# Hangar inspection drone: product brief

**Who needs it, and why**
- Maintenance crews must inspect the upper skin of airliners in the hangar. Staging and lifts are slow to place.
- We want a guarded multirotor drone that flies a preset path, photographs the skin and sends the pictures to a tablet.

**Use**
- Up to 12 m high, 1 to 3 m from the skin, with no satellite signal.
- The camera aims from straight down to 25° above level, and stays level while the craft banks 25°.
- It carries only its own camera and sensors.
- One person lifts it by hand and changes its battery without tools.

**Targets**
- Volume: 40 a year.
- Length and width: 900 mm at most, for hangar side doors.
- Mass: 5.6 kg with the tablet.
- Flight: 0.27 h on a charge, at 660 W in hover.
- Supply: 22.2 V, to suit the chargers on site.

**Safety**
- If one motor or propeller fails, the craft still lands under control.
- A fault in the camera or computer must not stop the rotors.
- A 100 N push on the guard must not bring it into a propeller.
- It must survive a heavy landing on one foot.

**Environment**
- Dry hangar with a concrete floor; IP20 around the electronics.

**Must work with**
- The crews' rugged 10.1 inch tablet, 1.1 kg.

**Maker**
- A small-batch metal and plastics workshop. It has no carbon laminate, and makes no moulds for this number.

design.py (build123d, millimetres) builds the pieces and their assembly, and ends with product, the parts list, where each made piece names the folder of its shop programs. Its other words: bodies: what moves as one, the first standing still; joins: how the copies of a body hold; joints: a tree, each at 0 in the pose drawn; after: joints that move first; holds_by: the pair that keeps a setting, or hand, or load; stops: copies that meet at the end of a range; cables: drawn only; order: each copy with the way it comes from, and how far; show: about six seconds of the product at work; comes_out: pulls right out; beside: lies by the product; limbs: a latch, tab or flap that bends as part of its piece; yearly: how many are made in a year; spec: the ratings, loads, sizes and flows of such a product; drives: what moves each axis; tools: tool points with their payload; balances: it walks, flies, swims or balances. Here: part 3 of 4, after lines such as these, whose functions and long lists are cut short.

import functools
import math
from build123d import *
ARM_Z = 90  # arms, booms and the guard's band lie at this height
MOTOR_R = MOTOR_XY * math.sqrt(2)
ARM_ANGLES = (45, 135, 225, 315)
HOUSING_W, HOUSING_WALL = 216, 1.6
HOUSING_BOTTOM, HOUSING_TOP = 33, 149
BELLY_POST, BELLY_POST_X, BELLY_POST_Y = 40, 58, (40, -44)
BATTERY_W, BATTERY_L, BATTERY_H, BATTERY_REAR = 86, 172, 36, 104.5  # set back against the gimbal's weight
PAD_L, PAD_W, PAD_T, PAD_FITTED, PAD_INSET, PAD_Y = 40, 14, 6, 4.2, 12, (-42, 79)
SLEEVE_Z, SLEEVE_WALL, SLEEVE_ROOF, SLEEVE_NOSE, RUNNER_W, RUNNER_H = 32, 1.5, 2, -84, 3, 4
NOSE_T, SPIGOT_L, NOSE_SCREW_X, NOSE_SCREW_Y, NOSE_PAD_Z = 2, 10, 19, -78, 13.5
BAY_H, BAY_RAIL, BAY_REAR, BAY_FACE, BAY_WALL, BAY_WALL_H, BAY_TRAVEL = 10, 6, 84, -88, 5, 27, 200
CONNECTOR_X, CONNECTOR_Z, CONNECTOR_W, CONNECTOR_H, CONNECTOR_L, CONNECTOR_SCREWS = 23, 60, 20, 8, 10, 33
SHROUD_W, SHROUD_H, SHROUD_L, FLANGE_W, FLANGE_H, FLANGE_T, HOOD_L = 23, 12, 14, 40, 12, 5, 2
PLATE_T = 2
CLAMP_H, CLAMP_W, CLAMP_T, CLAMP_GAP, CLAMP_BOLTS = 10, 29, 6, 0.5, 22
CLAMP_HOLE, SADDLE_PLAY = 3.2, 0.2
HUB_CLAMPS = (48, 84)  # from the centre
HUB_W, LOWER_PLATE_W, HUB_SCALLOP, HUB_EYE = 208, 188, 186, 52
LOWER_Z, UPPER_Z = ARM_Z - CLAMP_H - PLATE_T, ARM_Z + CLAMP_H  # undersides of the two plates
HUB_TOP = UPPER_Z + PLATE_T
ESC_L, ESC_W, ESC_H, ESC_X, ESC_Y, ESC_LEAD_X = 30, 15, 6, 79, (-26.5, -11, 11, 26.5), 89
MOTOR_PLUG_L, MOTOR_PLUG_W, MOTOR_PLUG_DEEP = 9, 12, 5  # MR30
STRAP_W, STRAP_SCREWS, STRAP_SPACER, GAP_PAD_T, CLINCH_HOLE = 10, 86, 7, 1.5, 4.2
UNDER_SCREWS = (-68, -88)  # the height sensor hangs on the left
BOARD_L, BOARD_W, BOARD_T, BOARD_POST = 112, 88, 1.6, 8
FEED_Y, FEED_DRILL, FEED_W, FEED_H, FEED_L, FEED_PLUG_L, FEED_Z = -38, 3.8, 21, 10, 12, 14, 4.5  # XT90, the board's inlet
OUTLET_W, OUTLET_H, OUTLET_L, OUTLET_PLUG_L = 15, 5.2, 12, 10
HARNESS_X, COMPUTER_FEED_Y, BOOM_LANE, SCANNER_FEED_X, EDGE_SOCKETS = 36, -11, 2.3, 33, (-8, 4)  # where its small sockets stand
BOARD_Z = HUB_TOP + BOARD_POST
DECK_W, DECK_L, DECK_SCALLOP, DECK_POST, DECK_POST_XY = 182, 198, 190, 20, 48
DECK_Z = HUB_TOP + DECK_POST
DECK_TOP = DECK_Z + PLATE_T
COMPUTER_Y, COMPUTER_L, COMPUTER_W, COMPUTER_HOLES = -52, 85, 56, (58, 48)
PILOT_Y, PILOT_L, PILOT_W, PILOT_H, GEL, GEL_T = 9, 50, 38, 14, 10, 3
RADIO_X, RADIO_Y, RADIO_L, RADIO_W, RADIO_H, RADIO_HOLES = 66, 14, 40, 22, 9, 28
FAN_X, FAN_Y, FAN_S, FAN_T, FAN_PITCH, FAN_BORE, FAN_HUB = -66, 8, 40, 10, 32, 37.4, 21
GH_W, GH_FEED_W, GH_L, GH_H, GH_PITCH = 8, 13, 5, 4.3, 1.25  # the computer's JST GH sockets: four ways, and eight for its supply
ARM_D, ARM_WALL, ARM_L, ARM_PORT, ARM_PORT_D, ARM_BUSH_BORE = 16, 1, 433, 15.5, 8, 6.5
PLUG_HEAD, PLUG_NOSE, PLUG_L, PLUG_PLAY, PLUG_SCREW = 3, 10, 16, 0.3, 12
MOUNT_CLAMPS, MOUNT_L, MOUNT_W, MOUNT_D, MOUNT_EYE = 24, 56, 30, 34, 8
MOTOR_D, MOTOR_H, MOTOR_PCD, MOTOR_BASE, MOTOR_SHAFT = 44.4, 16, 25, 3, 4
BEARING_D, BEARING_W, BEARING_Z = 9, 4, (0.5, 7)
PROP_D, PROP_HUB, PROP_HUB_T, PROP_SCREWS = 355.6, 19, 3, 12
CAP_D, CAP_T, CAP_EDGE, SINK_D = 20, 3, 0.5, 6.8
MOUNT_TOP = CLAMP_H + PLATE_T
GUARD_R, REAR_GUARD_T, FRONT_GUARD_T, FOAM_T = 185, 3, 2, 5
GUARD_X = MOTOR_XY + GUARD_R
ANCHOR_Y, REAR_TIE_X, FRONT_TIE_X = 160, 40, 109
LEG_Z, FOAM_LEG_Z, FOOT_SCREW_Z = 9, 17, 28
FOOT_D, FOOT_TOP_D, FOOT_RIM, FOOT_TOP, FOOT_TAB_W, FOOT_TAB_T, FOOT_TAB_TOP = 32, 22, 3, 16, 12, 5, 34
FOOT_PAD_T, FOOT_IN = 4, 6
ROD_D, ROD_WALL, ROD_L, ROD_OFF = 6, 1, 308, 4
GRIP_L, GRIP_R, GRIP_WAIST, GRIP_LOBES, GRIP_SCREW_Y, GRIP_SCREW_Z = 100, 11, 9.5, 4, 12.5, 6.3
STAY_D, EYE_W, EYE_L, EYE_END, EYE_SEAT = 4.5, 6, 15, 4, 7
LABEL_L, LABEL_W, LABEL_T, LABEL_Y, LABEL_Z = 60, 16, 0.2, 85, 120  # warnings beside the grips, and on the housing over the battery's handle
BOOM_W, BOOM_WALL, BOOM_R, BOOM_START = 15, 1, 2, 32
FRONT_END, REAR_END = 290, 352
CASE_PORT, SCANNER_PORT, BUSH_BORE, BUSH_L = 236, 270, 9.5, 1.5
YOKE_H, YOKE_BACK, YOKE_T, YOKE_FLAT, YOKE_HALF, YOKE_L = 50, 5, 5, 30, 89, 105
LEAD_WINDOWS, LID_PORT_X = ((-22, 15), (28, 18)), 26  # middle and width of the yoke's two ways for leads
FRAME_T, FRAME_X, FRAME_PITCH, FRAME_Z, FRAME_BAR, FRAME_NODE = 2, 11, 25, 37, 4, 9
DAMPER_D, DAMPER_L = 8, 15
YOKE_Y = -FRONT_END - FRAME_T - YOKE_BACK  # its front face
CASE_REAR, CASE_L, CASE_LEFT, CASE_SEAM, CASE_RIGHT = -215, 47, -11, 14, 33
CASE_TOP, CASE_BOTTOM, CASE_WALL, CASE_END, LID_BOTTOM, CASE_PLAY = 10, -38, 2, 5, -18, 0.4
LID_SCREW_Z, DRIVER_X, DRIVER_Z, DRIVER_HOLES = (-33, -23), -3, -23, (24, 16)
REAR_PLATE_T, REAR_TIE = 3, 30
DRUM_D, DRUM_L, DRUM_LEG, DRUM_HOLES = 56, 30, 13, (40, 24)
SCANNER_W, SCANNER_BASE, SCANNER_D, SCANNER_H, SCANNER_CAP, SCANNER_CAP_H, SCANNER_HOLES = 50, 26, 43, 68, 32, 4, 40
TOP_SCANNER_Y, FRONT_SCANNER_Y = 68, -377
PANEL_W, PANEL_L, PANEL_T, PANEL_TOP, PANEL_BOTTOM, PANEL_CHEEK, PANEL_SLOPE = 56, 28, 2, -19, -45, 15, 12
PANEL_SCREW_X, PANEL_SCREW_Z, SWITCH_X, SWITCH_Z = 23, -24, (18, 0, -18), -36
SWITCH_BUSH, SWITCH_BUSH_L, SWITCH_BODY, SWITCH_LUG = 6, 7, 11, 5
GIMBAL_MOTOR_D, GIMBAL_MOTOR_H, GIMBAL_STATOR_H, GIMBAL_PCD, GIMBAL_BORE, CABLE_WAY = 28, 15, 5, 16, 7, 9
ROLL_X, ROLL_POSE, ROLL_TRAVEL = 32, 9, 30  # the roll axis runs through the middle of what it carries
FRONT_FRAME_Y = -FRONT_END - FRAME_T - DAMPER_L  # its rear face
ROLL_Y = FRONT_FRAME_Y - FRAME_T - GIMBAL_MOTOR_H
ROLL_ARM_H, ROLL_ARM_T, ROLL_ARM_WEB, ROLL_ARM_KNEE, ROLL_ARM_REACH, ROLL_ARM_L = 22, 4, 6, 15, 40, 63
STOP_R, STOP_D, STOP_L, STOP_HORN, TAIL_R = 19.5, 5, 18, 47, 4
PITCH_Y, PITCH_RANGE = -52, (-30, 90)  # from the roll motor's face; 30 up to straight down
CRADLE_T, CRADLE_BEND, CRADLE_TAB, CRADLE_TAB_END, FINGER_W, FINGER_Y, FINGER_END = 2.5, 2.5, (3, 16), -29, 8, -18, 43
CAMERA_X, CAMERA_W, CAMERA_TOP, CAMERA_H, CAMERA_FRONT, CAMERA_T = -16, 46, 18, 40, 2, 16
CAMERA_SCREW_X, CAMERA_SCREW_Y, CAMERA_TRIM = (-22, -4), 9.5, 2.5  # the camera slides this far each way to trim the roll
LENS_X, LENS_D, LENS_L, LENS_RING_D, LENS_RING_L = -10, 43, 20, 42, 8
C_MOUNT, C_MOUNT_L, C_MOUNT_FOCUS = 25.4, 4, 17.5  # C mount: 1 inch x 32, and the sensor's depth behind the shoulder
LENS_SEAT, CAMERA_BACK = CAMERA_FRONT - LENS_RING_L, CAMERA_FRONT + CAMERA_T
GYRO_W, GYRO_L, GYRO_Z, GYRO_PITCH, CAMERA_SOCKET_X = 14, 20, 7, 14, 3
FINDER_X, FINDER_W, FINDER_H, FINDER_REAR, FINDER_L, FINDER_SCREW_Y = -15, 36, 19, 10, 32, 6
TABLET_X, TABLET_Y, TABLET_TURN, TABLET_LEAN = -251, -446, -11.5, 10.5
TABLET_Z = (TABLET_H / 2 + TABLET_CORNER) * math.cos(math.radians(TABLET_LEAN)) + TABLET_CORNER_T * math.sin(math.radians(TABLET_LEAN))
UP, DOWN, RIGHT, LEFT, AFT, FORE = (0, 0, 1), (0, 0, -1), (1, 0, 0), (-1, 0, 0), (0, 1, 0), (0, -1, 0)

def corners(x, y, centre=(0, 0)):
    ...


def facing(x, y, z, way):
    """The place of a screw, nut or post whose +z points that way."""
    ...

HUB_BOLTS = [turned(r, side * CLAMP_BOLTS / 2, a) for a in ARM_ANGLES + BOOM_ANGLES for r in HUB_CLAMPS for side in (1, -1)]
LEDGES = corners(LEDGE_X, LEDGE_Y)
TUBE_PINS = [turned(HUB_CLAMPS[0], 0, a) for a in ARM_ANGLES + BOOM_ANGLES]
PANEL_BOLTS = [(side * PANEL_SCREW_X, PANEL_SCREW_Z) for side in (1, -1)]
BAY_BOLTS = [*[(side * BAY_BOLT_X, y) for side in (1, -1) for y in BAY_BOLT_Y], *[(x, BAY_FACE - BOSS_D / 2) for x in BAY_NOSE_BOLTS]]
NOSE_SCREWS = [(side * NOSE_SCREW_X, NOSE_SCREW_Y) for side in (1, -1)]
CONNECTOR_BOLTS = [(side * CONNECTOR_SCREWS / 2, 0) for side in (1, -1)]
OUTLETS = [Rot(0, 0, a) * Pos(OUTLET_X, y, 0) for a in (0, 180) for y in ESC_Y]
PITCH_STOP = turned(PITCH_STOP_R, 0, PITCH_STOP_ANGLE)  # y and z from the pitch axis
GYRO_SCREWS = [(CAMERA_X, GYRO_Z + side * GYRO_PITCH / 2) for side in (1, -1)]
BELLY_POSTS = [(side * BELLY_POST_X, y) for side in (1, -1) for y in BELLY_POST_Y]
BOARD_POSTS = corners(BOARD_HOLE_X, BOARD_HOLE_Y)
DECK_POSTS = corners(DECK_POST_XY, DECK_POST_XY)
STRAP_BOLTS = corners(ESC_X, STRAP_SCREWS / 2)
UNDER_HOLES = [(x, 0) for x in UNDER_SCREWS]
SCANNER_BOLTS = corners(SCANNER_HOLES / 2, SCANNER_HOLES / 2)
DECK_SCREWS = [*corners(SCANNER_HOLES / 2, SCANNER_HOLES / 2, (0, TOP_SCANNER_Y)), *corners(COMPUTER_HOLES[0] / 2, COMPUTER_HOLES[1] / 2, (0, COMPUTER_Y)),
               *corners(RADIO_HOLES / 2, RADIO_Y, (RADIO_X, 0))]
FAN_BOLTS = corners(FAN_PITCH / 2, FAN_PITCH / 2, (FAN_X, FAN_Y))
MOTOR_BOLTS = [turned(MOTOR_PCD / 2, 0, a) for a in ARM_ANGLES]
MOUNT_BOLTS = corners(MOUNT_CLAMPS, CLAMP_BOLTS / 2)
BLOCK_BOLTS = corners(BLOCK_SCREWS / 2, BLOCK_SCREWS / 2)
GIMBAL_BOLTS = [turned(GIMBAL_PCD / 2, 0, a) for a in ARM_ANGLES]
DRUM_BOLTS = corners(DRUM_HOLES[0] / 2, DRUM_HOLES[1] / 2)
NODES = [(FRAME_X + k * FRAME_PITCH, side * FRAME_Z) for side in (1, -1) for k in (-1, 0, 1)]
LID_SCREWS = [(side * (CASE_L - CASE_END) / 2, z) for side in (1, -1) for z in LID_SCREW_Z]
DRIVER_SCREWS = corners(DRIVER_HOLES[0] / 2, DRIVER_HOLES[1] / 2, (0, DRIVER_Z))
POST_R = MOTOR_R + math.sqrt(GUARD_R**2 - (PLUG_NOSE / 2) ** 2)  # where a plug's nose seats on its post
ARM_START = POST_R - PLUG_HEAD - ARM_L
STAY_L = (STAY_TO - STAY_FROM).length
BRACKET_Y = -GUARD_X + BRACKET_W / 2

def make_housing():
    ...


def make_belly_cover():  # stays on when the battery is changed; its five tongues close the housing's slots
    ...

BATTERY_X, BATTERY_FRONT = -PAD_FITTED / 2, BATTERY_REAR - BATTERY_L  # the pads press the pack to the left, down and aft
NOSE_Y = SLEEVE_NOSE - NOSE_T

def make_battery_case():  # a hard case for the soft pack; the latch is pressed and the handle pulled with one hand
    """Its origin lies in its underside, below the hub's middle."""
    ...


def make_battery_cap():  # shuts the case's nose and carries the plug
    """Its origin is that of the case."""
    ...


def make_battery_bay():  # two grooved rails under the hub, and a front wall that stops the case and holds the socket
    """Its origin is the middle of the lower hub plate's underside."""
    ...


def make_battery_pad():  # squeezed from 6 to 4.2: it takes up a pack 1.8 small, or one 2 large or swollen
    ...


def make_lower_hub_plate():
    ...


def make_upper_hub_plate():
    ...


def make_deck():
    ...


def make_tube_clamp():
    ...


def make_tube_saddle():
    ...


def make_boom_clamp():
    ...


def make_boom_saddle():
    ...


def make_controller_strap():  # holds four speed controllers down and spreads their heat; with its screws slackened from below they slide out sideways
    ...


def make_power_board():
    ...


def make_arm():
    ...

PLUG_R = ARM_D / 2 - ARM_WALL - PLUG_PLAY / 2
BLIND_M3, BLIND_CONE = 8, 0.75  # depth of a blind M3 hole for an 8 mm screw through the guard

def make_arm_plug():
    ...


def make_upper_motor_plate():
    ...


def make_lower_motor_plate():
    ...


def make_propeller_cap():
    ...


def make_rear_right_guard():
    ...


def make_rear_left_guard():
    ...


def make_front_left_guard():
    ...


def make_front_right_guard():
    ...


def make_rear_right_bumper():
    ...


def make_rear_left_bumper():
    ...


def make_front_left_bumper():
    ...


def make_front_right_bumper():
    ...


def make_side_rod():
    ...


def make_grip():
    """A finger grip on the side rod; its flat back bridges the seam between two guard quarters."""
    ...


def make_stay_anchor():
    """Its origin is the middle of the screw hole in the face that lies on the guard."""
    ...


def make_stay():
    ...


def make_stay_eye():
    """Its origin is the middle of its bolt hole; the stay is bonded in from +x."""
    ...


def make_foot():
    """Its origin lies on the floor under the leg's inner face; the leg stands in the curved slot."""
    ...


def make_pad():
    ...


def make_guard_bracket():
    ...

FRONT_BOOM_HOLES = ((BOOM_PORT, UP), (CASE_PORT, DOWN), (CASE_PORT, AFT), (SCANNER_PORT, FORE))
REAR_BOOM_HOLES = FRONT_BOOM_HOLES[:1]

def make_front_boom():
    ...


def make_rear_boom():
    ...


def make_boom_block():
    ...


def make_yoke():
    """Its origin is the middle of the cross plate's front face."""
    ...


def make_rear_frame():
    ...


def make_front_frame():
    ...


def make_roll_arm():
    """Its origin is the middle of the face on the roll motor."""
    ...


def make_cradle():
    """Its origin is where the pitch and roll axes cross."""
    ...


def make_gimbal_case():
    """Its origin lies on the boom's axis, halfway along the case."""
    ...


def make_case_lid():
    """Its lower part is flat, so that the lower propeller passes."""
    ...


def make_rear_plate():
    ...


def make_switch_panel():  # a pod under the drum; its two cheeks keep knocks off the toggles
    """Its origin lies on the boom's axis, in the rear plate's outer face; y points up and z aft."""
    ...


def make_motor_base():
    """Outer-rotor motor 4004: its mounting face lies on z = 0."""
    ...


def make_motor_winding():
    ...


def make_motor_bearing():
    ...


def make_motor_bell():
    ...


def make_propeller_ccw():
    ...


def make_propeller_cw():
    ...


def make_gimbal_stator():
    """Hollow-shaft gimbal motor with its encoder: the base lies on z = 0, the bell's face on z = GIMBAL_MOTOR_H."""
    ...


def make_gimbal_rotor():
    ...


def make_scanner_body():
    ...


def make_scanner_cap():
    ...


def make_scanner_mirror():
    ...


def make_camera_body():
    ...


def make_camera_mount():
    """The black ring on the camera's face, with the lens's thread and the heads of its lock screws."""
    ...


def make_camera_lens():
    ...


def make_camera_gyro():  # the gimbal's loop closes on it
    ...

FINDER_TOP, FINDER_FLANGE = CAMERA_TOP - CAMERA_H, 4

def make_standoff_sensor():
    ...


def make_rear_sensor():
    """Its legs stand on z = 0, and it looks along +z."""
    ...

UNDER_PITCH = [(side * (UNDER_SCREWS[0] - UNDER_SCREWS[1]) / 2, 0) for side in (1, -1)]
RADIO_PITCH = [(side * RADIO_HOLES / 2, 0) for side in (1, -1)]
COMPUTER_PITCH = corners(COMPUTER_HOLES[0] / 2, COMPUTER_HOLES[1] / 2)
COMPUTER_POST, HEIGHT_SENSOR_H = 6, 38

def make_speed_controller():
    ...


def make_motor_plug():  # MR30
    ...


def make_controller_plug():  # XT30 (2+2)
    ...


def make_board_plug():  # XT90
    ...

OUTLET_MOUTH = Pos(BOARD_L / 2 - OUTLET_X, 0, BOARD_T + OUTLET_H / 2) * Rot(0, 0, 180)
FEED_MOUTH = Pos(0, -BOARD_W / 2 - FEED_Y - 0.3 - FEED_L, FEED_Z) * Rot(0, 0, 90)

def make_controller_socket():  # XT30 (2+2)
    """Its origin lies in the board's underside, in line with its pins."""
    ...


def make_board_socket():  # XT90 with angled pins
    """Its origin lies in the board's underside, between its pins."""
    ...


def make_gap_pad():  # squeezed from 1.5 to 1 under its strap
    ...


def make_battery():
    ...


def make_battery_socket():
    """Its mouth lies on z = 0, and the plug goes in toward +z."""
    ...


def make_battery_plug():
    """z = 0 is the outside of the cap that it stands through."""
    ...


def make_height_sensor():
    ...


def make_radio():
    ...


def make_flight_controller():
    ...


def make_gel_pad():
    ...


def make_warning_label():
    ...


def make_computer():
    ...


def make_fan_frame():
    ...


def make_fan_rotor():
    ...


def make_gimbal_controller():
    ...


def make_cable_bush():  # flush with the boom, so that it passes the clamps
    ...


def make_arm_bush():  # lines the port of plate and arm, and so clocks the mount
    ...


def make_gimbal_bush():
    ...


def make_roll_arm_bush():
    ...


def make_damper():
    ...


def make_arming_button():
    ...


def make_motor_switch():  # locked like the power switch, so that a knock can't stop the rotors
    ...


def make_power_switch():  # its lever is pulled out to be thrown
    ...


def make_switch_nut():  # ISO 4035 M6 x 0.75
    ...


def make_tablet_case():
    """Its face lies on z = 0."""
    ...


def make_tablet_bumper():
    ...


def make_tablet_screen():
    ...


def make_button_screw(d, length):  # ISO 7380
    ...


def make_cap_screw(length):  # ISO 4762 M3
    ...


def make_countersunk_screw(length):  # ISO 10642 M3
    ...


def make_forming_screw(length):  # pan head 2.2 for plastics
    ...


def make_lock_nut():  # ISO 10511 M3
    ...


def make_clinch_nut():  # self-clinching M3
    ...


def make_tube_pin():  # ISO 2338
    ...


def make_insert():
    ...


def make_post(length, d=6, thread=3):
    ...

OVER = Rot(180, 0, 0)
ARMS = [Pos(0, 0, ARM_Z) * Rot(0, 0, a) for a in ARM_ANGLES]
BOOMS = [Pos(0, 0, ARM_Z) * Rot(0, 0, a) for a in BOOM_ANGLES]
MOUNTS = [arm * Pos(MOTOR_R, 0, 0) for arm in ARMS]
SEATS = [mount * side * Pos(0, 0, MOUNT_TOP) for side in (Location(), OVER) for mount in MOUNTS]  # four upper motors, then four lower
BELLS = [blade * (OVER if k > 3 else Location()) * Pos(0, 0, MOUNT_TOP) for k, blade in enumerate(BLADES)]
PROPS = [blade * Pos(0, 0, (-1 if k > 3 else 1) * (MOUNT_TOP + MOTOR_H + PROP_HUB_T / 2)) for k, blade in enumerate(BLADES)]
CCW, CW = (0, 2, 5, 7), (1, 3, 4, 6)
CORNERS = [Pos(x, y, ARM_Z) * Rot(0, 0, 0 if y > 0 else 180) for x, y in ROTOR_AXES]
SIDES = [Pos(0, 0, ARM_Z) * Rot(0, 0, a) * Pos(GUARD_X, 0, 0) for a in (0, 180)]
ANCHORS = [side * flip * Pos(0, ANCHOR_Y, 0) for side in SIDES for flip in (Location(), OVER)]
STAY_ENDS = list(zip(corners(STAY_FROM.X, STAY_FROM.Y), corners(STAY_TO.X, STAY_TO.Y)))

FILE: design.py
STAY_Z = ARM_Z - CLAMP_H
STAYS = [Plane(((a[0] + b[0]) / 2, (a[1] + b[1]) / 2, STAY_Z + EYE_W / 2), x_dir=(b[0] - a[0], b[1] - a[1], 0), z_dir=UP).location for a, b in STAY_ENDS]
FEET = [Rot(0, 0, a) * Pos(MOTOR_R + GUARD_R, 0, 0) for a in ARM_ANGLES]
FRONT = Pos(0, 0, ARM_Z) * Rot(90, 0, 0)  # x right, y up, z forward
BACK = Pos(0, 0, ARM_Z) * Rot(0, 0, 180) * Rot(90, 0, 0)
CASE = Pos(0, CASE_REAR - CASE_L / 2, ARM_Z)
SCANNERS = [Pos(0, TOP_SCANNER_Y, DECK_TOP), Pos(-YOKE_HALF, FRONT_SCANNER_Y, ARM_Z) * Rot(0, 90, 0)]
ROLL_MOTOR = FRONT * Pos(ROLL_X, 0, FRAME_T - FRONT_FRAME_Y)
ROLL = Pos(ROLL_X, ROLL_Y, ARM_Z) * Rot(0, -ROLL_POSE, 0)
PITCH = ROLL * Pos(0, PITCH_Y, 0)
PITCH_MOTOR = PITCH * Pos(ROLL_ARM_REACH - ROLL_ARM_T, 0, 0) * Rot(0, -90, 0)
PORTS = [place * facing(along, 0, 0, side) for place, ports in ((BOOMS[1], FRONT_BOOM_HOLES), (BOOMS[0], REAR_BOOM_HOLES)) for along, side in ports]
CONTROLLERS = [Rot(0, 0, a) * Pos(ESC_X, y, LOWER_Z + PLATE_T) for a in (0, 180) for y in ESC_Y]
BOARD = Pos(0, 0, BOARD_Z)
FEED = BOARD * Pos(CONNECTOR_X, FEED_Y, 0)
PANEL = BACK * Pos(0, 0, REAR_END + REAR_PLATE_T)
SWITCHES = [PANEL * Pos(x, SWITCH_Z, PANEL_L) for x in SWITCH_X]  # power, arming, motors
GYRO = PITCH * Pos(CAMERA_X, CAMERA_BACK, GYRO_Z) * Rot(-90, 0, 0)
SLEEVE = Pos(0, 0, SLEEVE_Z)
PACK = SLEEVE * Pos(BATTERY_X, BATTERY_REAR - BATTERY_L / 2, SLEEVE_WALL)
PAD_SEATS = [*[SLEEVE * Pos(BATTERY_X + side * (BATTERY_W / 2 - PAD_INSET), y, SLEEVE_WALL + BATTERY_H) * Rot(0, 0, 90) for side in (1, -1) for y in PAD_Y],
             *[SLEEVE * Plane((BATTERY_X + BATTERY_W / 2, y, SLEEVE_WALL + BATTERY_H / 2), x_dir=AFT, z_dir=RIGHT).location for y in PAD_Y],
             SLEEVE * Pos(0, BATTERY_FRONT, NOSE_PAD_Z) * Rot(90, 0, 0)]
BATTERY_PLUG, BATTERY_SOCKET = [Pos(CONNECTOR_X, y, CONNECTOR_Z) * Rot(90, 0, 0) for y in (NOSE_Y, BAY_FACE)]
TABLET = Pos(TABLET_X, TABLET_Y, TABLET_Z) * Rot(0, 0, TABLET_TURN) * Rot(90 - TABLET_LEAN, 0, 0)
FAN = Pos(FAN_X, FAN_Y, DECK_TOP)
REAR_FOAM_X = GUARD_X + REAR_GUARD_T + FOAM_T
LABELS = [Plane(at, x_dir=along, z_dir=out).location for at, along, out in
          (((REAR_FOAM_X, LABEL_Y, ARM_Z), AFT, RIGHT), ((-REAR_FOAM_X, LABEL_Y, ARM_Z), FORE, LEFT), ((0, HOUSING_W / 2, LABEL_Z), LEFT, AFT))]


def through_guard(place):
    """The seat of a screw on the guard's outside; the place lies on its inside, with +x outward."""
    return place * facing(REAR_GUARD_T if place.position.Y > 0 else FRONT_GUARD_T, 0, 0, RIGHT)


if __name__ == "__main__":
    tube_clamp, boom_clamp, tube_saddle, boom_saddle = make_tube_clamp(), make_boom_clamp(), make_tube_saddle(), make_boom_saddle()
    arm, arm_plug, motor_plug, outlet, outlet_plug = make_arm(), make_arm_plug(), make_motor_plug(), make_controller_socket(), make_controller_plug()
    upper_motor_plate, lower_motor_plate, cap = make_upper_motor_plate(), make_lower_motor_plate(), make_propeller_cap()
    motor_base, winding, bearing, bell = make_motor_base(), make_motor_winding(), make_motor_bearing(), make_motor_bell()
    ccw, cw, controller, strap = make_propeller_ccw(), make_propeller_cw(), make_speed_controller(), make_controller_strap()
    rod, grip, anchor, stay, foot, pad = make_side_rod(), make_grip(), make_stay_anchor(), make_stay(), make_foot(), make_pad()
    block, bracket, damper, battery_pad, gel = make_boom_block(), make_guard_bracket(), make_damper(), make_battery_pad(), make_gel_pad()
    scanner, scanner_cap, scanner_mirror, radio = make_scanner_body(), make_scanner_cap(), make_scanner_mirror(), make_radio()
    stator, rotor, nut, pin, insert = make_gimbal_stator(), make_gimbal_rotor(), make_lock_nut(), make_tube_pin(), make_insert()
    belly_post, board_post, deck_post, tie = make_post(BELLY_POST), make_post(BOARD_POST), make_post(DECK_POST), make_post(REAR_TIE)
    eye, bush, stop_pin = make_stay_eye(), make_cable_bush(), make_post(STOP_L, STOP_D, 2.5)
    m3, m25 = functools.partial(make_button_screw, 3), functools.partial(make_button_screw, 2.5)

    assembly = Compound(children=[
        Pos(0, 0, LOWER_Z) * make_lower_hub_plate(),  # Lower hub plate-1
        Pos(0, 0, UPPER_Z) * make_upper_hub_plate(),  # Upper hub plate-1
        *[place * Pos(r, 0, 0) * OVER * tube_saddle for place in ARMS for r in HUB_CLAMPS],  # Tube saddle
        *[place * Pos(r, 0, 0) * OVER * boom_saddle for place in BOOMS for r in HUB_CLAMPS],  # Boom saddle
        *[Pos(x, y, LOWER_Z) * pin for x, y in TUBE_PINS],  # Tube pin
        *[place * Pos(r, 0, 0) * tube_clamp for place in ARMS for r in HUB_CLAMPS],  # Tube clamp
        *[place * Pos(r, 0, 0) * boom_clamp for place in BOOMS for r in HUB_CLAMPS],  # Boom clamp
        *[facing(x, y, LOWER_Z, DOWN) * m3(30) for x, y in HUB_BOLTS],  # Hub bolt
        *[Pos(x, y, HUB_TOP) * nut for x, y in HUB_BOLTS],  # Hub nut
        Pos(0, 0, LOWER_Z) * make_battery_bay(),  # Battery bay-1
        *[Pos(x, y, LOWER_Z) * insert for x, y in BAY_BOLTS],  # Insert
        *[Pos(x, y, LOWER_Z + PLATE_T) * m3(8) for x, y in BAY_BOLTS],  # Bay screw
        BATTERY_SOCKET * make_battery_socket(),  # Battery socket-1
        *[BATTERY_SOCKET * facing(x, y, NOSE_T, DOWN) * m3(8) for x, y in CONNECTOR_BOLTS],  # Socket screw
        *[Pos(x, y, LOWER_Z - BELLY_POST) * belly_post for x, y in BELLY_POSTS],  # Belly post
        Pos(sum(UNDER_SCREWS) / 2, 0, LOWER_Z) * OVER * make_height_sensor(),  # Height sensor-1
        *[Pos(x, y, LOWER_Z + PLATE_T) * m3(6) for x, y in BELLY_POSTS + UNDER_HOLES],  # Lower plate screw
        *[place * controller for place in CONTROLLERS],  # Speed controller
        *[place * Pos(-ESC_L / 2, 0, ESC_H / 2) * motor_plug for place in CONTROLLERS],  # Motor plug
        *[Pos(side * ESC_X, 0, LOWER_Z + PLATE_T + ESC_H) * make_gap_pad() for side in (1, -1)],  # Gap pad
        *[Pos(x, y, LOWER_Z + PLATE_T) * make_post(STRAP_SPACER, 6, CLAMP_HOLE) for x, y in STRAP_BOLTS],  # Strap spacer
        *[Pos(side * ESC_X, 0, LOWER_Z + PLATE_T + STRAP_SPACER) * strap for side in (1, -1)],  # Controller strap
        *[facing(x, y, LOWER_Z, DOWN) * m3(16) for x, y in STRAP_BOLTS],  # Strap screw
        *[Pos(x, y, LOWER_Z + 2 * PLATE_T + STRAP_SPACER) * make_clinch_nut() for x, y in STRAP_BOLTS],  # Strap nut
        *[Pos(x, y, HUB_TOP) * board_post for x, y in BOARD_POSTS],  # Board post
        *[Pos(x, y, HUB_TOP) * deck_post for x, y in DECK_POSTS],  # Deck post
        *[facing(x, y, UPPER_Z, DOWN) * m3(6) for x, y in BOARD_POSTS + DECK_POSTS],  # Post screw
        BOARD * make_power_board(),  # Power board-1
        FEED * make_board_socket(),  # Board socket-1
        FEED * FEED_MOUTH * make_board_plug(),  # Board plug-1
        *[BOARD * place * outlet for place in OUTLETS],  # Controller socket
        *[BOARD * place * OUTLET_MOUTH * outlet_plug for place in OUTLETS],  # Controller plug
        *[Pos(x, y, BOARD_Z + BOARD_T) * m3(5) for x, y in BOARD_POSTS],  # Board screw
        Pos(0, 0, DECK_Z) * make_deck(),  # Deck-1
        *[Pos(x, y, DECK_TOP) * m3(6) for x, y in DECK_POSTS],  # Deck screw
        Pos(0, COMPUTER_Y, DECK_TOP) * make_computer(),  # Computer-1
        Pos(RADIO_X, -RADIO_Y, DECK_TOP) * radio,  # Network radio-1
        Pos(RADIO_X, RADIO_Y, DECK_TOP) * radio,  # Backup receiver-1
        *[facing(x, y, DECK_Z, DOWN) * m3(6) for x, y in DECK_SCREWS],  # Unit screw
        *[Pos(x, y, DECK_TOP) * gel for x, y in corners(PILOT_L / 2 - GEL * 0.7, PILOT_W / 2 - GEL * 0.7, (0, PILOT_Y))],  # Gel pad
        Pos(0, PILOT_Y, DECK_TOP + GEL_T) * make_flight_controller(),  # Flight controller-1
        FAN * make_fan_frame(),  # Fan frame-1
        FAN * make_fan_rotor(),  # Fan rotor-1
        *[facing(x, y, DECK_Z, DOWN) * m3(16) for x, y in FAN_BOLTS],  # Fan screw
        *[Pos(x, y, DECK_TOP + FAN_T) * nut for x, y in FAN_BOLTS],  # Fan nut
        *[place * scanner for place in SCANNERS],  # Scanner body
        *[place * scanner_cap for place in SCANNERS],  # Scanner cap
        *[place * scanner_mirror for place in SCANNERS],  # Scanner mirror
        Pos(0, 0, HOUSING_BOTTOM) * make_housing(),  # Housing-1
        *[facing(x, y, HUB_TOP, DOWN) * insert for x, y in LEDGES],  # Insert
        *[facing(x, y, UPPER_Z, DOWN) * m3(8) for x, y in LEDGES],  # Housing screw
        Pos(0, 0, HOUSING_BOTTOM) * make_belly_cover(),  # Belly cover-1
        *[facing(x, y, HOUSING_BOTTOM, DOWN) * m3(10) for x, y in BELLY_POSTS],  # Belly screw

        SLEEVE * make_battery_case(),  # Battery case-1
        SLEEVE * make_battery_cap(),  # Battery cap-1
        *[SLEEVE * facing(x, y, 0, DOWN) * make_forming_screw(9.5) for x, y in NOSE_SCREWS],  # Battery screw
        PACK * make_battery(),  # Battery-1
        *[place * Pos(0, 0, (PAD_FITTED - PAD_T) / 2) * battery_pad for place in PAD_SEATS],  # Battery pad
        BATTERY_PLUG * make_battery_plug(),  # Battery plug-1
        *[BATTERY_PLUG * Pos(x, y, 0) * m3(6) for x, y in CONNECTOR_BOLTS],  # Connector screw

        *[place * Pos(ARM_START, 0, 0) * arm for place in ARMS],  # Arm
        *[place * Pos(POST_R, 0, 0) * Rot(0, 90, 0) * arm_plug for place in ARMS],  # Arm plug
        *[place * Pos(POST_R - PLUG_SCREW, 0, ARM_D / 2) * m3(10) for place in ARMS],  # Plug screw
        *[place * Pos(end * MOUNT_CLAMPS, 0, 0) * tube_saddle for place in MOUNTS for end in (1, -1)],  # Tube saddle
        *[place * Pos(end * MOUNT_CLAMPS, 0, 0) * OVER * tube_clamp for place in MOUNTS for end in (1, -1)],  # Tube clamp
        *[place * Pos(0, 0, CLAMP_H) * upper_motor_plate for place in MOUNTS],  # Upper motor plate
        *[place * (OVER * Pos(0, 0, CLAMP_H) if k % 2 else Pos(0, 0, -MOUNT_TOP)) * lower_motor_plate for k, place in enumerate(MOUNTS)],  # Lower motor plate
        *[place * Pos(x, y, MOUNT_TOP) * m3(30) for place in MOUNTS for x, y in MOUNT_BOLTS],  # Mount bolt
        *[place * Pos(x, y, -MOUNT_TOP) * OVER * nut for place in MOUNTS for x, y in MOUNT_BOLTS],  # Mount nut
        *[place * Pos(-ARM_PORT, 0, 0) * make_arm_bush() for place in SEATS],  # Arm bush
        *[place * motor_base for place in SEATS],  # Motor base
        *[place * winding for place in SEATS],  # Motor winding
        *[place * Pos(0, 0, z) * bearing for place in SEATS for z in BEARING_Z],  # Motor bearing
        *[place * bell for place in BELLS],  # Motor bell

        *[place * facing(x, y, -PLATE_T, DOWN) * m3(5) for place in SEATS for x, y in MOTOR_BOLTS],  # Motor screw
        *[PROPS[k] * ccw for k in CCW],  # Propeller CCW
        *[PROPS[k] * cw for k in CW],  # Propeller CW
        *[place * Pos(0, 0, MOTOR_H + PROP_HUB_T) * cap for place in BELLS],  # Propeller cap
        *[place * Pos(end * PROP_SCREWS / 2, 0, MOTOR_H + PROP_HUB_T + CAP_T) * make_countersunk_screw(10) for place in BELLS for end in (1, -1)],  # Propeller screw

        CORNERS[0] * make_rear_right_guard(),  # Rear right guard-1
        CORNERS[1] * make_rear_left_guard(),  # Rear left guard-1
        CORNERS[2] * make_front_left_guard(),  # Front left guard-1
        CORNERS[3] * make_front_right_guard(),  # Front right guard-1
        CORNERS[0] * make_rear_right_bumper(),  # Rear right bumper-1
        CORNERS[1] * make_rear_left_bumper(),  # Rear left bumper-1
        CORNERS[2] * make_front_left_bumper(),  # Front left bumper-1
        CORNERS[3] * make_front_right_bumper(),  # Front right bumper-1
        *[through_guard(place * Pos(GUARD_R, 0, 0)) * m3(8) for place in MOUNTS],  # Post bolt
        *[place * Pos(-ROD_OFF, 0, 0) * rod for place in SIDES],  # Side rod
        *[place * Pos(-ROD_OFF, 0, 0) * grip for place in SIDES],  # Grip
        *[through_guard(place * Pos(0, y, z)) * make_forming_screw(9.5) for place in SIDES for y, z in corners(GRIP_SCREW_Y, GRIP_SCREW_Z)],  # Grip screw
        *[place * anchor for place in ANCHORS],  # Stay anchor
        *[through_guard(place) * m3(8) for place in ANCHORS],  # Anchor screw
        *[place * stay for place in STAYS],  # Stay
        *[place * Rot(0, 0, a) * Pos(-STAY_L / 2, 0, 0) * eye for place in STAYS for a in (0, 180)],  # Stay eye
        *[Pos(*a, STAY_Z + EYE_W) * m3(12) for a, b in STAY_ENDS],  # Stay bolt
        *[facing(*a, STAY_Z - PLATE_T, DOWN) * nut for a, b in STAY_ENDS],  # Stay nut
        *[facing(*b, STAY_Z, DOWN) * m3(12) for a, b in STAY_ENDS],  # Stay screw
        *[place * foot for place in FEET],  # Foot
        *[through_guard(place * Pos(0, 0, FOOT_SCREW_Z)) * m3(14) for place in FEET],  # Foot screw
        *[place * facing(-FOOT_TAB_T, 0, FOOT_SCREW_Z, LEFT) * nut for place in FEET],  # Foot nut
        *[place * Pos(-FOOT_IN, 0, 0) * pad for place in FEET],  # Pad
        facing(-YOKE_HALF + SCANNER_BASE / 2, FRONT_SCANNER_Y - SCANNER_W / 2, ARM_Z, FORE) * pad,  # Pad-5
        *[place * make_warning_label() for place in LABELS],  # Warning label

        BOOMS[1] * Pos(BOOM_START, 0, 0) * make_front_boom(),  # Front boom-1
        BOOMS[0] * Pos(BOOM_START, 0, 0) * make_rear_boom(),  # Rear boom-1
        *[place * Pos(0, 0, BOOM_W / 2) * bush for place in PORTS],  # Cable bush
        *[place * Pos(0, 0, end) * OVER * block for place, end in ((FRONT, FRONT_END), (BACK, REAR_END))],  # Boom block
        BACK * Pos(0, 0, REAR_END) * make_rear_plate(),  # Rear plate-1
        *[BACK * Pos(x, y, REAR_END + REAR_PLATE_T) * m3(8) for x, y in BLOCK_BOLTS],  # Rear plate screw
        BACK * Pos(0, 0, REAR_END + REAR_PLATE_T) * make_rear_sensor(),  # Rear sensor-1
        *[BACK * Pos(side * REAR_TIE_X, 0, REAR_END + REAR_PLATE_T) * tie for side in (1, -1)],  # Rear tie
        *[BACK * facing(x, y, REAR_END, DOWN) * m3(8) for x, y in [*DRUM_BOLTS, (REAR_TIE_X, 0), (-REAR_TIE_X, 0)]],  # Rear screw
        *[through_guard(place * Pos(GUARD_X, side * x, 0)) * m3(8) for place, x in zip(BOOMS, (REAR_TIE_X, FRONT_TIE_X)) for side in (1, -1)],  # Guard end screw
        PANEL * make_switch_panel(),  # Switch panel-1
        *[PANEL * facing(x, y, 0, DOWN) * insert for x, y in PANEL_BOLTS],  # Insert
        *[PANEL * facing(x, y, -REAR_PLATE_T, DOWN) * m3(8) for x, y in PANEL_BOLTS],  # Panel screw
        SWITCHES[0] * make_power_switch(),  # Power switch-1
        SWITCHES[1] * make_arming_button(),  # Arming button-1
        SWITCHES[2] * make_motor_switch(),  # Motor switch-1
        *[place * make_switch_nut() for place in SWITCHES],  # Switch nut
        CASE * make_gimbal_case(),  # Gimbal case-1
        CASE * make_case_lid(),  # Case lid-1
        CASE * Plane.YZ.offset(DRIVER_X).location * Pos(0, DRIVER_Z, 0) * make_gimbal_controller(),  # Gimbal controller-1
        *[CASE * facing(DRIVER_X + BOARD_T, y, z, RIGHT) * make_forming_screw(6.5) for y, z in DRIVER_SCREWS],  # Case screw
        *[CASE * facing(CASE_SEAM + CASE_WALL, y, z, RIGHT) * make_forming_screw(6.5) for y, z in LID_SCREWS],  # Case screw
        FRONT * Pos(0, 0, FRONT_END) * make_rear_frame(),  # Rear frame-1
        Pos(0, YOKE_Y, ARM_Z) * make_yoke(),  # Yoke-1
        *[FRONT * Pos(x, y, -YOKE_Y) * make_cap_screw(12) for x, y in BLOCK_BOLTS],  # Yoke screw
        *[Pos(0, BRACKET_Y, ARM_Z) * Rot(0, a, 0) * Pos(YOKE_HALF + YOKE_T, 0, 0) * bracket for a in (0, 180)],  # Guard bracket
        *[Pos(0, BRACKET_Y, ARM_Z) * Rot(0, a, 0) * facing(YOKE_HALF, 0, 0, LEFT) * make_countersunk_screw(10) for a in (0, 180)],  # Bracket screw
        *[SCANNERS[1] * facing(x, y, -YOKE_T, DOWN) * m3(10) for x, y in SCANNER_BOLTS],  # Scanner screw
        *[FRONT * Pos(x, y, FRONT_END + FRAME_T) * damper for x, y in NODES],  # Damper
        *[FRONT * facing(x, y, FRONT_END, DOWN) * m3(6) for x, y in NODES],  # Damper screw
        *[FRONT * Pos(x, y, FRAME_T - FRONT_FRAME_Y) * m3(6) for x, y in NODES],  # Damper screw
        FRONT * Pos(0, 0, -FRONT_FRAME_Y) * make_front_frame(),  # Front frame-1

        *[place * stator for place in (ROLL_MOTOR, PITCH_MOTOR)],  # Gimbal stator
        *[place * rotor for place in (ROLL_MOTOR * Rot(0, 0, ROLL_POSE), PITCH_MOTOR)],  # Gimbal rotor
        *[ROLL_MOTOR * facing(x, y, -FRAME_T, DOWN) * m25(6) for x, y in GIMBAL_BOLTS],  # Gimbal screw
        ROLL * make_roll_arm(),  # Roll arm-1
        *[ROLL * facing(x, -ROLL_ARM_T, z, FORE) * m25(8) for x, z in [*GIMBAL_BOLTS, (-STOP_R, 0)]],  # Roll arm screw
        *[PITCH_MOTOR * facing(x, y, -ROLL_ARM_T, DOWN) * m25(8) for x, y in GIMBAL_BOLTS],  # Roll arm screw
        PITCH * facing(ROLL_ARM_REACH, *PITCH_STOP, RIGHT) * m25(8),  # Roll arm screw-10
        ROLL * facing(-STOP_R, 0, 0, AFT) * stop_pin,  # Stop pin-1
        PITCH * facing(ROLL_ARM_REACH - ROLL_ARM_T, *PITCH_STOP, LEFT) * stop_pin,  # Stop pin-2
        PITCH * make_cradle(),  # Cradle-1
        *[PITCH_MOTOR * Pos(x, y, GIMBAL_MOTOR_H + CRADLE_T) * m25(6) for x, y in GIMBAL_BOLTS],  # Gimbal screw
        *[place * make_gimbal_bush() for place in (ROLL_MOTOR, PITCH_MOTOR * Pos(0, 0, GIMBAL_MOTOR_H + CRADLE_T))],  # Gimbal bush
        *[place * make_roll_arm_bush() for place in (ROLL * facing(0, 0, 0, AFT), PITCH_MOTOR)],  # Roll arm bush
        PITCH * make_camera_body(),  # Camera body-1
        PITCH * make_camera_mount(),  # Camera mount-1
        PITCH * make_camera_lens(),  # Camera lens-1
        GYRO * make_camera_gyro(),  # Camera gyro-1
        *[PITCH * facing(x, CAMERA_BACK + BOARD_T, z, AFT) * m25(6) for x, z in GYRO_SCREWS],  # Gyro screw
        *[PITCH * Pos(x, CAMERA_SCREW_Y, CAMERA_TOP + CRADLE_T) * m25(6) for x in CAMERA_SCREW_X],  # Gimbal screw
        PITCH * make_standoff_sensor(),  # Standoff sensor-1
        *[PITCH * facing(x, FINDER_SCREW_Y, FINDER_TOP - FINDER_FLANGE, DOWN) * m25(8) for x in CAMERA_SCREW_X],  # Sensor screw

        TABLET * make_tablet_case(),  # Tablet case-1
        TABLET * make_tablet_bumper(),  # Tablet bumper-1
        TABLET * make_tablet_screen(),  # Tablet screen-1
    ])


# ================================================================ the product
def copies(name, first, last=None):
    """Copies first to last of a piece; with one number, that many from the first."""
    return [f"{name}-{k}" for k in (range(first, last + 1) if last else range(1, first + 1))]


def made(name, material, finish):
    return {name: {"folder": name.lower().replace(" ", "_"), "material": material, "finish": finish}}


def unit(name, material, finish, grams, threads=None):
    return {"bought": name, "material": material, "finish": finish, "grams": grams, **({"threads": threads} if threads else {})}


def tapped(spots, start, end, d=3):
    return [{"male": False, "d": d, "pitch": {2.5: 0.45, 3: 0.5}[d], "from": [x, y, start], "to": [x, y, end]} for x, y in spots]


def post(length, grams):
    return unit(f"aluminium round spacer M3 x {length}, threaded, outside 6", "aluminium", "black anodised", grams, tapped([(0, 0)], 0, length))


def standard(name, *uses, finish="stainless steel"):
    return {use: {"bought": name, "finish": finish} for use in uses}


def spot(place, x=0, y=0, z=0):
    return list((place * Pos(x, y, z)).position)


def way(place, x, y, z):
    return list((place * Pos(x, y, z)).position - place.position)


BAR, SHEET, STRONG, LAMINATE = "aluminium 6061-T6", "aluminium 5052-H32", "aluminium 7075-T6", "phenolic laminate"
CARBON, NYLON, BRIGHT, ORANGE = "#232326 plastic", "#343436 plastic", "aluminium", "#f57c20 plastic"
QUARTERS = ("Rear right", "Rear left", "Front left", "Front right")
MOTOR = "brushless outrunner motor 4004, 400 KV, 22.2 V, 12 A, shaft 4"
GIMBAL_MOTOR = "brushless gimbal motor 28 x 15, hollow shaft, 12 V, 0.03 N m, 0.05 peak, with bearings and 14 bit encoder"
SCANNER = "laser scanner 50 x 50 x 68 with brushless mirror motor, 270 degrees, 20 m, 12 V 3 W"
CAMERA, TABLET_PC, AXIAL_FAN = "inspection camera 20 megapixel, C mount, USB on a JST SH socket, 5 V 3 W", "rugged tablet 10.1 inch", "axial fan 40 x 40 x 10 with brushless motor, 5 V, 11 m3/h"
SWITCH_THREAD = [{"male": True, "d": SWITCH_BUSH, "pitch": 0.75, "from": [0, 0, -PANEL_T], "to": [0, 0, SWITCH_BUSH_L - PANEL_T]}]
LENS_THREAD = {"d": C_MOUNT, "pitch": C_MOUNT / 32, "from": [LENS_X, LENS_SEAT, 0], "to": [LENS_X, LENS_SEAT + C_MOUNT_L, 0]}
GYRO_THREADS = [{"male": False, "d": 2.5, "pitch": 0.45, "from": [x, CAMERA_BACK, z], "to": [x, CAMERA_BACK - 5, z]} for x, z in GYRO_SCREWS]
CONTROLLER = "brushless speed controller 30 A, 6S, opto input, with a keyed MR30 socket and its plug for the motor"
BATTERY_PAIR = "floating blind-mate battery connector pair, anti-spark, 90 A, 120 A peak, with nine balance and thermistor pins"
FEED_PAIR, OUTLET_PAIR = "XT90 connector pair for boards, 90 A, 120 A peak", "XT30 (2+2) connector pair for boards, 15 A, 30 A peak, with two signal pins"
ROTORS = [f"{level} {corner.lower()} rotor" for level in ("upper", "lower") for corner in QUARTERS]
PROPELLERS = [f"Propeller CCW-{CCW.index(k) + 1}" if k in CCW else f"Propeller CW-{CW.index(k) + 1}" for k in range(8)]

pieces = {
    **made("Housing", "PA12", NYLON), **made("Belly cover", "PA12", NYLON), **made("Gimbal case", "PA12", NYLON), **made("Case lid", "PA12", NYLON),
    **made("Switch panel", "PA12", NYLON), **made("Yoke", "PA12", CARBON), **made("Foot", "PA12", CARBON), **made("Grip", "PA12", ORANGE),
    **made("Lower hub plate", LAMINATE, CARBON), **made("Upper hub plate", LAMINATE, CARBON), **made("Deck", LAMINATE, CARBON),
    **made("Rear plate", LAMINATE, CARBON), **made("Battery case", "PA12", NYLON), **made("Battery cap", "PA12", NYLON), **made("Battery bay", "PA12", NYLON),
    **made("Arm", STRONG, "black anodised"), **made("Front boom", BAR, "black anodised"), **made("Rear boom", BAR, "black anodised"), **made("Side rod", BAR, "black anodised"),
    **made("Stay", BAR, "black anodised"), **made("Arm plug", BAR, "black anodised"), **made("Boom block", BAR, "black anodised"), **made("Propeller cap", BAR, "black anodised"),
    **made("Tube clamp", BAR, BRIGHT), **made("Boom clamp", BAR, BRIGHT), **made("Stay anchor", BAR, BRIGHT), **made("Stay eye", BAR, BRIGHT),
    **made("Tube saddle", BAR, BRIGHT), **made("Boom saddle", BAR, BRIGHT), **made("Guard bracket", BAR, BRIGHT), **made("Roll arm", BAR, BRIGHT),
    **made("Upper motor plate", SHEET, BRIGHT), **made("Lower motor plate", SHEET, BRIGHT), **made("Rear frame", STRONG, BRIGHT), **made("Front frame", STRONG, BRIGHT),
    **made("Cradle", SHEET, BRIGHT), **made("Controller strap", SHEET, BRIGHT),
    **{name: entry for q in QUARTERS for name, entry in {**made(f"{q} guard", STRONG, "black anodised"), **made(f"{q} bumper", "foam", "#f57c20 foam")}.items()},
    **made("Pad", "foam", "#f57c20 foam"), **made("Battery pad", "foam", "black foam"), **made("Power board", "FR4", "green"),
    "Motor base": unit(MOTOR, "aluminium 7075", "black anodised", 6, tapped(MOTOR_BOLTS, 0, MOTOR_BASE)),
    "Motor winding": unit(MOTOR, "copper on silicon steel", "copper", 26),
    "Motor bearing": unit(MOTOR, "bearing steel", "steel", 1),
    "Motor bell": unit(MOTOR, "aluminium and steel", "black anodised", 19, tapped([(PROP_SCREWS / 2, 0), (-PROP_SCREWS / 2, 0)], MOTOR_H, MOTOR_H - 4)),
    "Propeller CCW": unit("carbon propeller 14 x 4.8, counter-clockwise", "carbon fibre", "#585a58 plastic", 19),
    "Propeller CW": unit("carbon propeller 14 x 4.8, clockwise", "carbon fibre", "#585a58 plastic", 19),
    "Speed controller": unit(CONTROLLER, "circuit board in a sleeve", "#24406e plastic", 9),
    "Motor plug": unit(CONTROLLER, "nylon and brass", "yellow plastic", 1.2),
    "Controller socket": unit(OUTLET_PAIR, "nylon and brass", "black plastic", 1.6),
    "Controller plug": unit(OUTLET_PAIR, "nylon and brass", "black plastic", 1.4),
    "Board socket": unit(FEED_PAIR, "nylon and brass", "yellow plastic", 8),
    "Board plug": unit(FEED_PAIR, "nylon and brass", "yellow plastic", 7),
    "Gimbal stator": unit(GIMBAL_MOTOR, "aluminium, steel and copper", "black anodised", 19, tapped(GIMBAL_BOLTS, 0, 4.6, 2.5)),
    "Gimbal rotor": unit(GIMBAL_MOTOR, "aluminium and steel", "black anodised", 13, tapped(GIMBAL_BOLTS, GIMBAL_MOTOR_H, GIMBAL_MOTOR_H - 4.6, 2.5)),
    "Gimbal controller": unit("two-axis brushless gimbal controller with encoder and camera gyro inputs, 12 V, 1.5 A an axis", "circuit board", "green", 7),
    "Scanner body": unit(SCANNER, "aluminium and polycarbonate", "#141416 plastic", 112, tapped(SCANNER_BOLTS, 0, 6)),
    "Scanner cap": unit(SCANNER, "polycarbonate", ORANGE, 6),
    "Scanner mirror": unit(SCANNER, "aluminium", "chrome", 12),
    "Camera body": unit(CAMERA, "aluminium", BRIGHT, 42, [*tapped([(x, CAMERA_SCREW_Y) for x in CAMERA_SCREW_X], CAMERA_TOP, CAMERA_TOP - 5, 2.5),
                                                         *tapped([(x, FINDER_SCREW_Y) for x in CAMERA_SCREW_X], FINDER_TOP, FINDER_TOP + 5, 2.5), *GYRO_THREADS]),
    "Camera mount": unit(CAMERA, "aluminium", "black anodised", 6, [{"male": False, **LENS_THREAD}]),
    "Camera gyro": unit("gimbal IMU board 14 x 20, three gyros and three accelerometers, 5 V 0.05 W", "circuit board", "black plastic", 1.5),
    "Camera lens": unit("C mount lens 25 mm f/2.8", "aluminium and glass", "#202022 plastic", 50, [{"male": True, **LENS_THREAD}]),
    "Standoff sensor": unit("infrared distance sensor 14 m, 5 V 0.5 W", "ABS", "#18181a plastic", 12),
    "Rear sensor": unit("range camera 56 x 30, 12 V 4 W", "aluminium", "#8d8c84 paint", 180, tapped(DRUM_BOLTS, 0, 7)),
    "Height sensor": unit("laser rangefinder 40 m, 5 V 0.7 W", "ABS", "black plastic", 22, tapped(UNDER_PITCH, 0, 5)),
    "Flight controller": unit("flight controller with gyros and accelerometers, 8 outputs, 5 V 2 W", "circuit board in a case", "#d8d8d4 plastic", 34),
    "Gel pad": unit("self-adhesive gel damping pad 10 x 10 x 3", "polyurethane gel", "#5080c0 plastic", 0.3),
    "Computer": unit("computer 85 x 56 with heat sink, posts, four Ethernet ports, USB and two serial ports on JST GH sockets, 5 V 10 W", "circuit board", "#1f5c3a plastic", 72, tapped(COMPUTER_PITCH, 0, 5)),
    "Network radio": unit("wireless network module 5 GHz with antenna, 5 V 2 W", "circuit board in a case", "#303034 plastic", 14, tapped(RADIO_PITCH, 0, 5)),
    "Backup receiver": unit("radio control receiver 2.4 GHz with antenna, 5 V 0.5 W", "circuit board in a case", "#505058 plastic", 10, tapped(RADIO_PITCH, 0, 5)),
    "Fan frame": unit(AXIAL_FAN, "pbt, glass-filled", "black plastic", 10),
    "Fan rotor": unit(AXIAL_FAN, "pbt, glass-filled", "dark grey plastic", 7),
    "Battery": unit("lithium polymer battery pack 6S, 22.2 V, 10 Ah, 15 C, with protection board and thermistor", "lithium polymer cells", "#2c4f8c plastic", 1250),
    "Battery socket": unit(BATTERY_PAIR, "nylon and brass", "black plastic", 10, tapped(CONNECTOR_BOLTS, BAY_WALL, BAY_WALL + FLANGE_T)),
    "Battery plug": unit(BATTERY_PAIR, "nylon and brass", "black plastic", 10, tapped(CONNECTOR_BOLTS, -NOSE_T, -NOSE_T - FLANGE_T)),
    "Damper": unit("vibration mount 8 x 15, two M3 holes", "neoprene on brass bushes", "#38383a plastic", 1.8, [*tapped([(0, 0)], 0, 5), *tapped([(0, 0)], DAMPER_L, DAMPER_L - 5)]),
    "Belly post": post(BELLY_POST, 2.4), "Board post": post(BOARD_POST, 0.5), "Deck post": post(DECK_POST, 1.2), "Rear tie": post(REAR_TIE, 1.8),
    "Cable bush": unit("nylon cable bush for an 11 hole, bore 9.5", "nylon", "black plastic", 0.1),
    "Arm bush": unit("nylon cable bush for an 8 hole, bore 6.5, 5 long", "nylon", "black plastic", 0.1),
    "Gimbal bush": unit("nylon cable bush for a 9 hole, bore 7, 2 long", "nylon", "black plastic", 0.1),
    "Roll arm bush": unit("nylon cable bush for a 9 hole, bore 7, 4 long", "nylon", "black plastic", 0.1),
    "Strap spacer": unit("aluminium round spacer 3.2 x 7, outside 6", "aluminium", "black anodised", 0.4),
    "Gap pad": unit("soft thermal gap pad 68 x 10 x 1.5, self-adhesive", "silicone", "#d98c9a rubber", 2.5),
    "Stop pin": unit("aluminium round spacer M2.5 x 18, threaded, outside 5", "aluminium", "black anodised", 0.7, tapped([(0, 0)], 0, STOP_L, 2.5)),
    "Tablet case": unit(TABLET_PC, "magnesium", "#c9a596 paint", 860),
    "Tablet bumper": unit(TABLET_PC, "polyurethane", "#303032 plastic", 90),
    "Tablet screen": unit(TABLET_PC, "glass", "#9dbbe6 paint", 150),
    "Arming button": unit("miniature push button switch, bush M6 x 0.75, 28 V 1 A", "nylon and brass", "black plastic", 3, SWITCH_THREAD),
    "Motor switch": unit("miniature changeover toggle switch with locking lever, bush M6 x 0.75, 28 V 5 A", "nylon and brass", "red plastic", 6, SWITCH_THREAD),
    "Warning label": unit("self-adhesive label 60 x 16, printed: wait for still blades and throw the motor switch off before you lift or reach in", "polyester film", "yellow plastic", 0.3),
    "Power switch": unit("miniature changeover toggle switch with locking lever, bush M6 x 0.75, 28 V 5 A", "nylon and brass", "black plastic", 6, SWITCH_THREAD),
    "Switch nut": {"bought": "ISO4035 M6x0.75"}, "Insert": {"bought": "INSERT M3x6"}, "Strap nut": {"bought": "CLINCH M3"}, "Tube pin": {"bought": "ISO2338 2x6"},
    **standard("ISO7380 M3x5", "Board screw", "Motor screw"),
    **standard("ISO7380 M3x6", "Lower plate screw", "Post screw", "Deck screw", "Unit screw", "Connector screw", "Damper screw"),
    **standard("ISO7380 M3x8", "Housing screw", "Panel screw", "Rear plate screw", "Rear screw", "Guard end screw", "Post bolt", "Anchor screw", "Bay screw", "Socket screw"),
    **standard("ISO7380 M3x10", "Belly screw", "Plug screw", "Scanner screw"),
    **standard("ISO7380 M3x12", "Stay bolt", "Stay screw"), **standard("ISO7380 M3x14", "Foot screw"),
    **standard("ISO7380 M3x16", "Fan screw", "Strap screw"),
    **standard("ISO7380 M3x30", "Hub bolt", "Mount bolt", finish="blackened steel"),
    **standard("ISO7380 M2.5x6", "Gimbal screw", "Gyro screw"), **standard("ISO7380 M2.5x8", "Roll arm screw", "Sensor screw"),
    **standard("ISO4762 M3x12", "Yoke screw"), **standard("ISO10642 M3x10", "Propeller screw", "Bracket screw", finish="blackened steel"),
    **standard("TAPPING 2.2x9.5", "Grip screw", "Battery screw"), **standard("TAPPING 2.2x6.5", "Case screw"),
    **standard("ISO10511 M3", "Hub nut", "Fan nut", "Mount nut", "Stay nut", "Foot nut"),
}
pieces["Arm plug"]["threads"] = [*tapped([(0, 0)], 0, 1 - BLIND_M3), {"male": False, "d": 3, "pitch": 0.5, "from": [-PLUG_R, 0, -PLUG_SCREW], "to": [PLUG_R, 0, -PLUG_SCREW]}]


def lead(d, colour, *legs):
    """A cable through the corners of its legs (body, place, corner, corner, ...), each bent to a radius of 3.3 diameters."""
    path = [(body, Vector(spot(place, *corner))) for body, place, *points in legs for corner in points]
    ways = [(b - a).normalized() for (_, a), (_, b) in zip(path, path[1:])]
    through = [(path[0][0], path[0][1], ways[0])]
    for (body, corner), before, after in zip(path[1:], ways, ways[1:]):
        half, radius = math.radians(before.get_angle(after)) / 2, 3.3 * d
        if half < 0.05:
            through.append((body, corner, after))
            continue
        crown = corner + (after - before).normalized() * radius * (1 / math.cos(half) - 1)
        through += [(body, corner - before * radius * math.tan(half), before), (body, crown, (before + after).normalized()), (body, corner + after * radius * math.tan(half), after)]
    through.append((path[-1][0], path[-1][1], ways[-1]))
    return {"d": d, "finish": f"{colour} rubber", "through": [[body, list(point), list(heading)] for body, point, heading in through]}


def fixed(d, colour, *points):
    return lead(d, colour, ("frame", Location(), *points))


def motor_lead(right, aft, level):
    """From a winding through its arm to its plug; level is 1 for the upper motor and -1 for the lower."""
    port, lane, y, plug = (MOTOR_R - ARM_PORT + 0.5) / math.sqrt(2), ARM_Z + 2.5 * level, ESC_Y[3 if level > 0 else 2], ESC_X - ESC_L / 2 - MOTOR_PLUG_L
    points = [(port, port, ARM_Z + level * (MOUNT_TOP + MOTOR_BASE + 0.6)), (port, port, lane), (4, 4, lane), (34, 4, lane), (plug - 5.5, y, ESC_MID), (plug, y, ESC_MID)]
    return fixed(3, "black", *[(right * x, aft * y, z) for x, y, z in points])


ESC_MID, ESC_TOP = LOWER_Z + PLATE_T + ESC_H / 2, LOWER_Z + PLATE_T + ESC_H
EDGE_SOCKET, BOARD_TOP, UNDER_DECK = BOARD_Z + BOARD_T + 1.5, BOARD_Z + BOARD_T, DECK_Z - 5.5
OUTLET_Z, OUTLET_BACK, FEED_BACK = BOARD_TOP + OUTLET_H / 2, BOARD_L / 2 + OUTLET_PLUG_L, spot(FEED * FEED_MOUTH, -FEED_PLUG_L)[1]
PILOT_PORT, PILOT_SIDE, OVER_PILOT = DECK_TOP + GEL_T + PILOT_H - 5, PILOT_L / 2 - 1, DECK_TOP + 20
COMPUTER_FRONT, COMPUTER_REAR, COMPUTER_PORT = COMPUTER_Y - COMPUTER_W / 2, COMPUTER_Y + COMPUTER_W / 2, DECK_TOP + COMPUTER_POST + BOARD_T + GH_H / 2
BY_WALL, DRIVER_Y, DRIVER_TOP = LOWER_PLATE_W / 2 + 5, CASE_REAR - CASE_L / 2, ARM_Z + DRIVER_Z + 10.5
PITCH_LANE, ROLL_LANE, USB_LANE, GYRO_LANE = (-1, -1.9), (1.9, -1.4), (0.9, 0.4), (-0.9, 2)  # side by side in the hollow shafts


def ribbon(*points):
    """Four cores side by side: 5 V, the serial line out and back, and ground."""
    return [fixed(1, colour, *[(x, y + (1.5 - k) * GH_PITCH, z) for x, y, z in points]) for k, colour in enumerate(("red", "white", "grey", "black"))]


def switch_lead(switch, pin, x, y, z):
    """From a switch through the rear boom, up through its port at x and y, and to the board's rear edge."""
    lug = spot(switch, z=-PANEL_T - SWITCH_BODY - SWITCH_LUG)
    return fixed(1.5, "black", lug, (lug[0], lug[1] - 5, lug[2]), (x, lug[1] - 5, z), (x, y, z), (x, y, EDGE_SOCKET), (EDGE_SOCKETS[1] + pin, BOARD_W / 2, EDGE_SOCKET))


def from_computer(port, x, y, z):
    """From a socket in its front edge round the deck, and down the front boom's port at x and y."""
    return [(port, COMPUTER_FRONT, COMPUTER_PORT), (port, 2 - DECK_L / 2, COMPUTER_PORT), (port, 2 - DECK_L / 2, UNDER_DECK), (x, y, UNDER_DECK), (x, y, z)]


def to_front_scanner(z):
    """Out of the boom's left side, through the yoke and along its cheek."""
    x = LEAD_WINDOWS[0][0]
    return [(-BOOM_LANE, 5.5 - SCANNER_PORT, z), (x, -14 - SCANNER_PORT, z), (x, YOKE_Y - 5, z), (-38, YOKE_Y - 14, z), (-70, YOKE_Y - 46, z), (-70, FRONT_SCANNER_Y + SCANNER_W / 2, z)]


def to_rear_sensor(lane, y, x):
    loop = ARM_Z + DRUM_D / 2 + 11
    return [(lane, y, ARM_Z), (lane, REAR_END + 12, ARM_Z), (x, REAR_END + 12, loop), (x, REAR_END + 33, loop), (x, REAR_END + 33, ARM_Z + math.sqrt(DRUM_D**2 / 4 - x * x))]


def to_roll_motor(lane, y):
    """Out of the case's lid and through the yoke."""
    x, z = lane
    return [(LID_PORT_X + x, y, ARM_Z + z), (LID_PORT_X + x, -SCANNER_PORT, ARM_Z + z), (ROLL_X + x, YOKE_Y - 6, ARM_Z + z)]


def from_driver(lane, y):
    return [(3.6, DRIVER_Y + y, DRIVER_TOP - 2), *to_roll_motor(lane, DRIVER_Y + y)]


def to_camera(lane, x, z):
    """Along the roll arm, through its web and the pitch motor, and round the camera to a socket on its back."""
    (dx, dz), outside, beside = lane, ROLL_ARM_REACH + 5.5, CAMERA_X + CAMERA_W / 2 + 4.5
    return [("roll link", ROLL, (dx, -6, dz), (11, -6, dz), (21, -16, dz), (35, -16, dz), (outside, -26.5, dz), (outside, PITCH_Y, dz)),
            ("camera", PITCH, (beside, 0, dz), (beside, CAMERA_BACK + 2.5, z), (x, CAMERA_BACK + 2.5, z))]
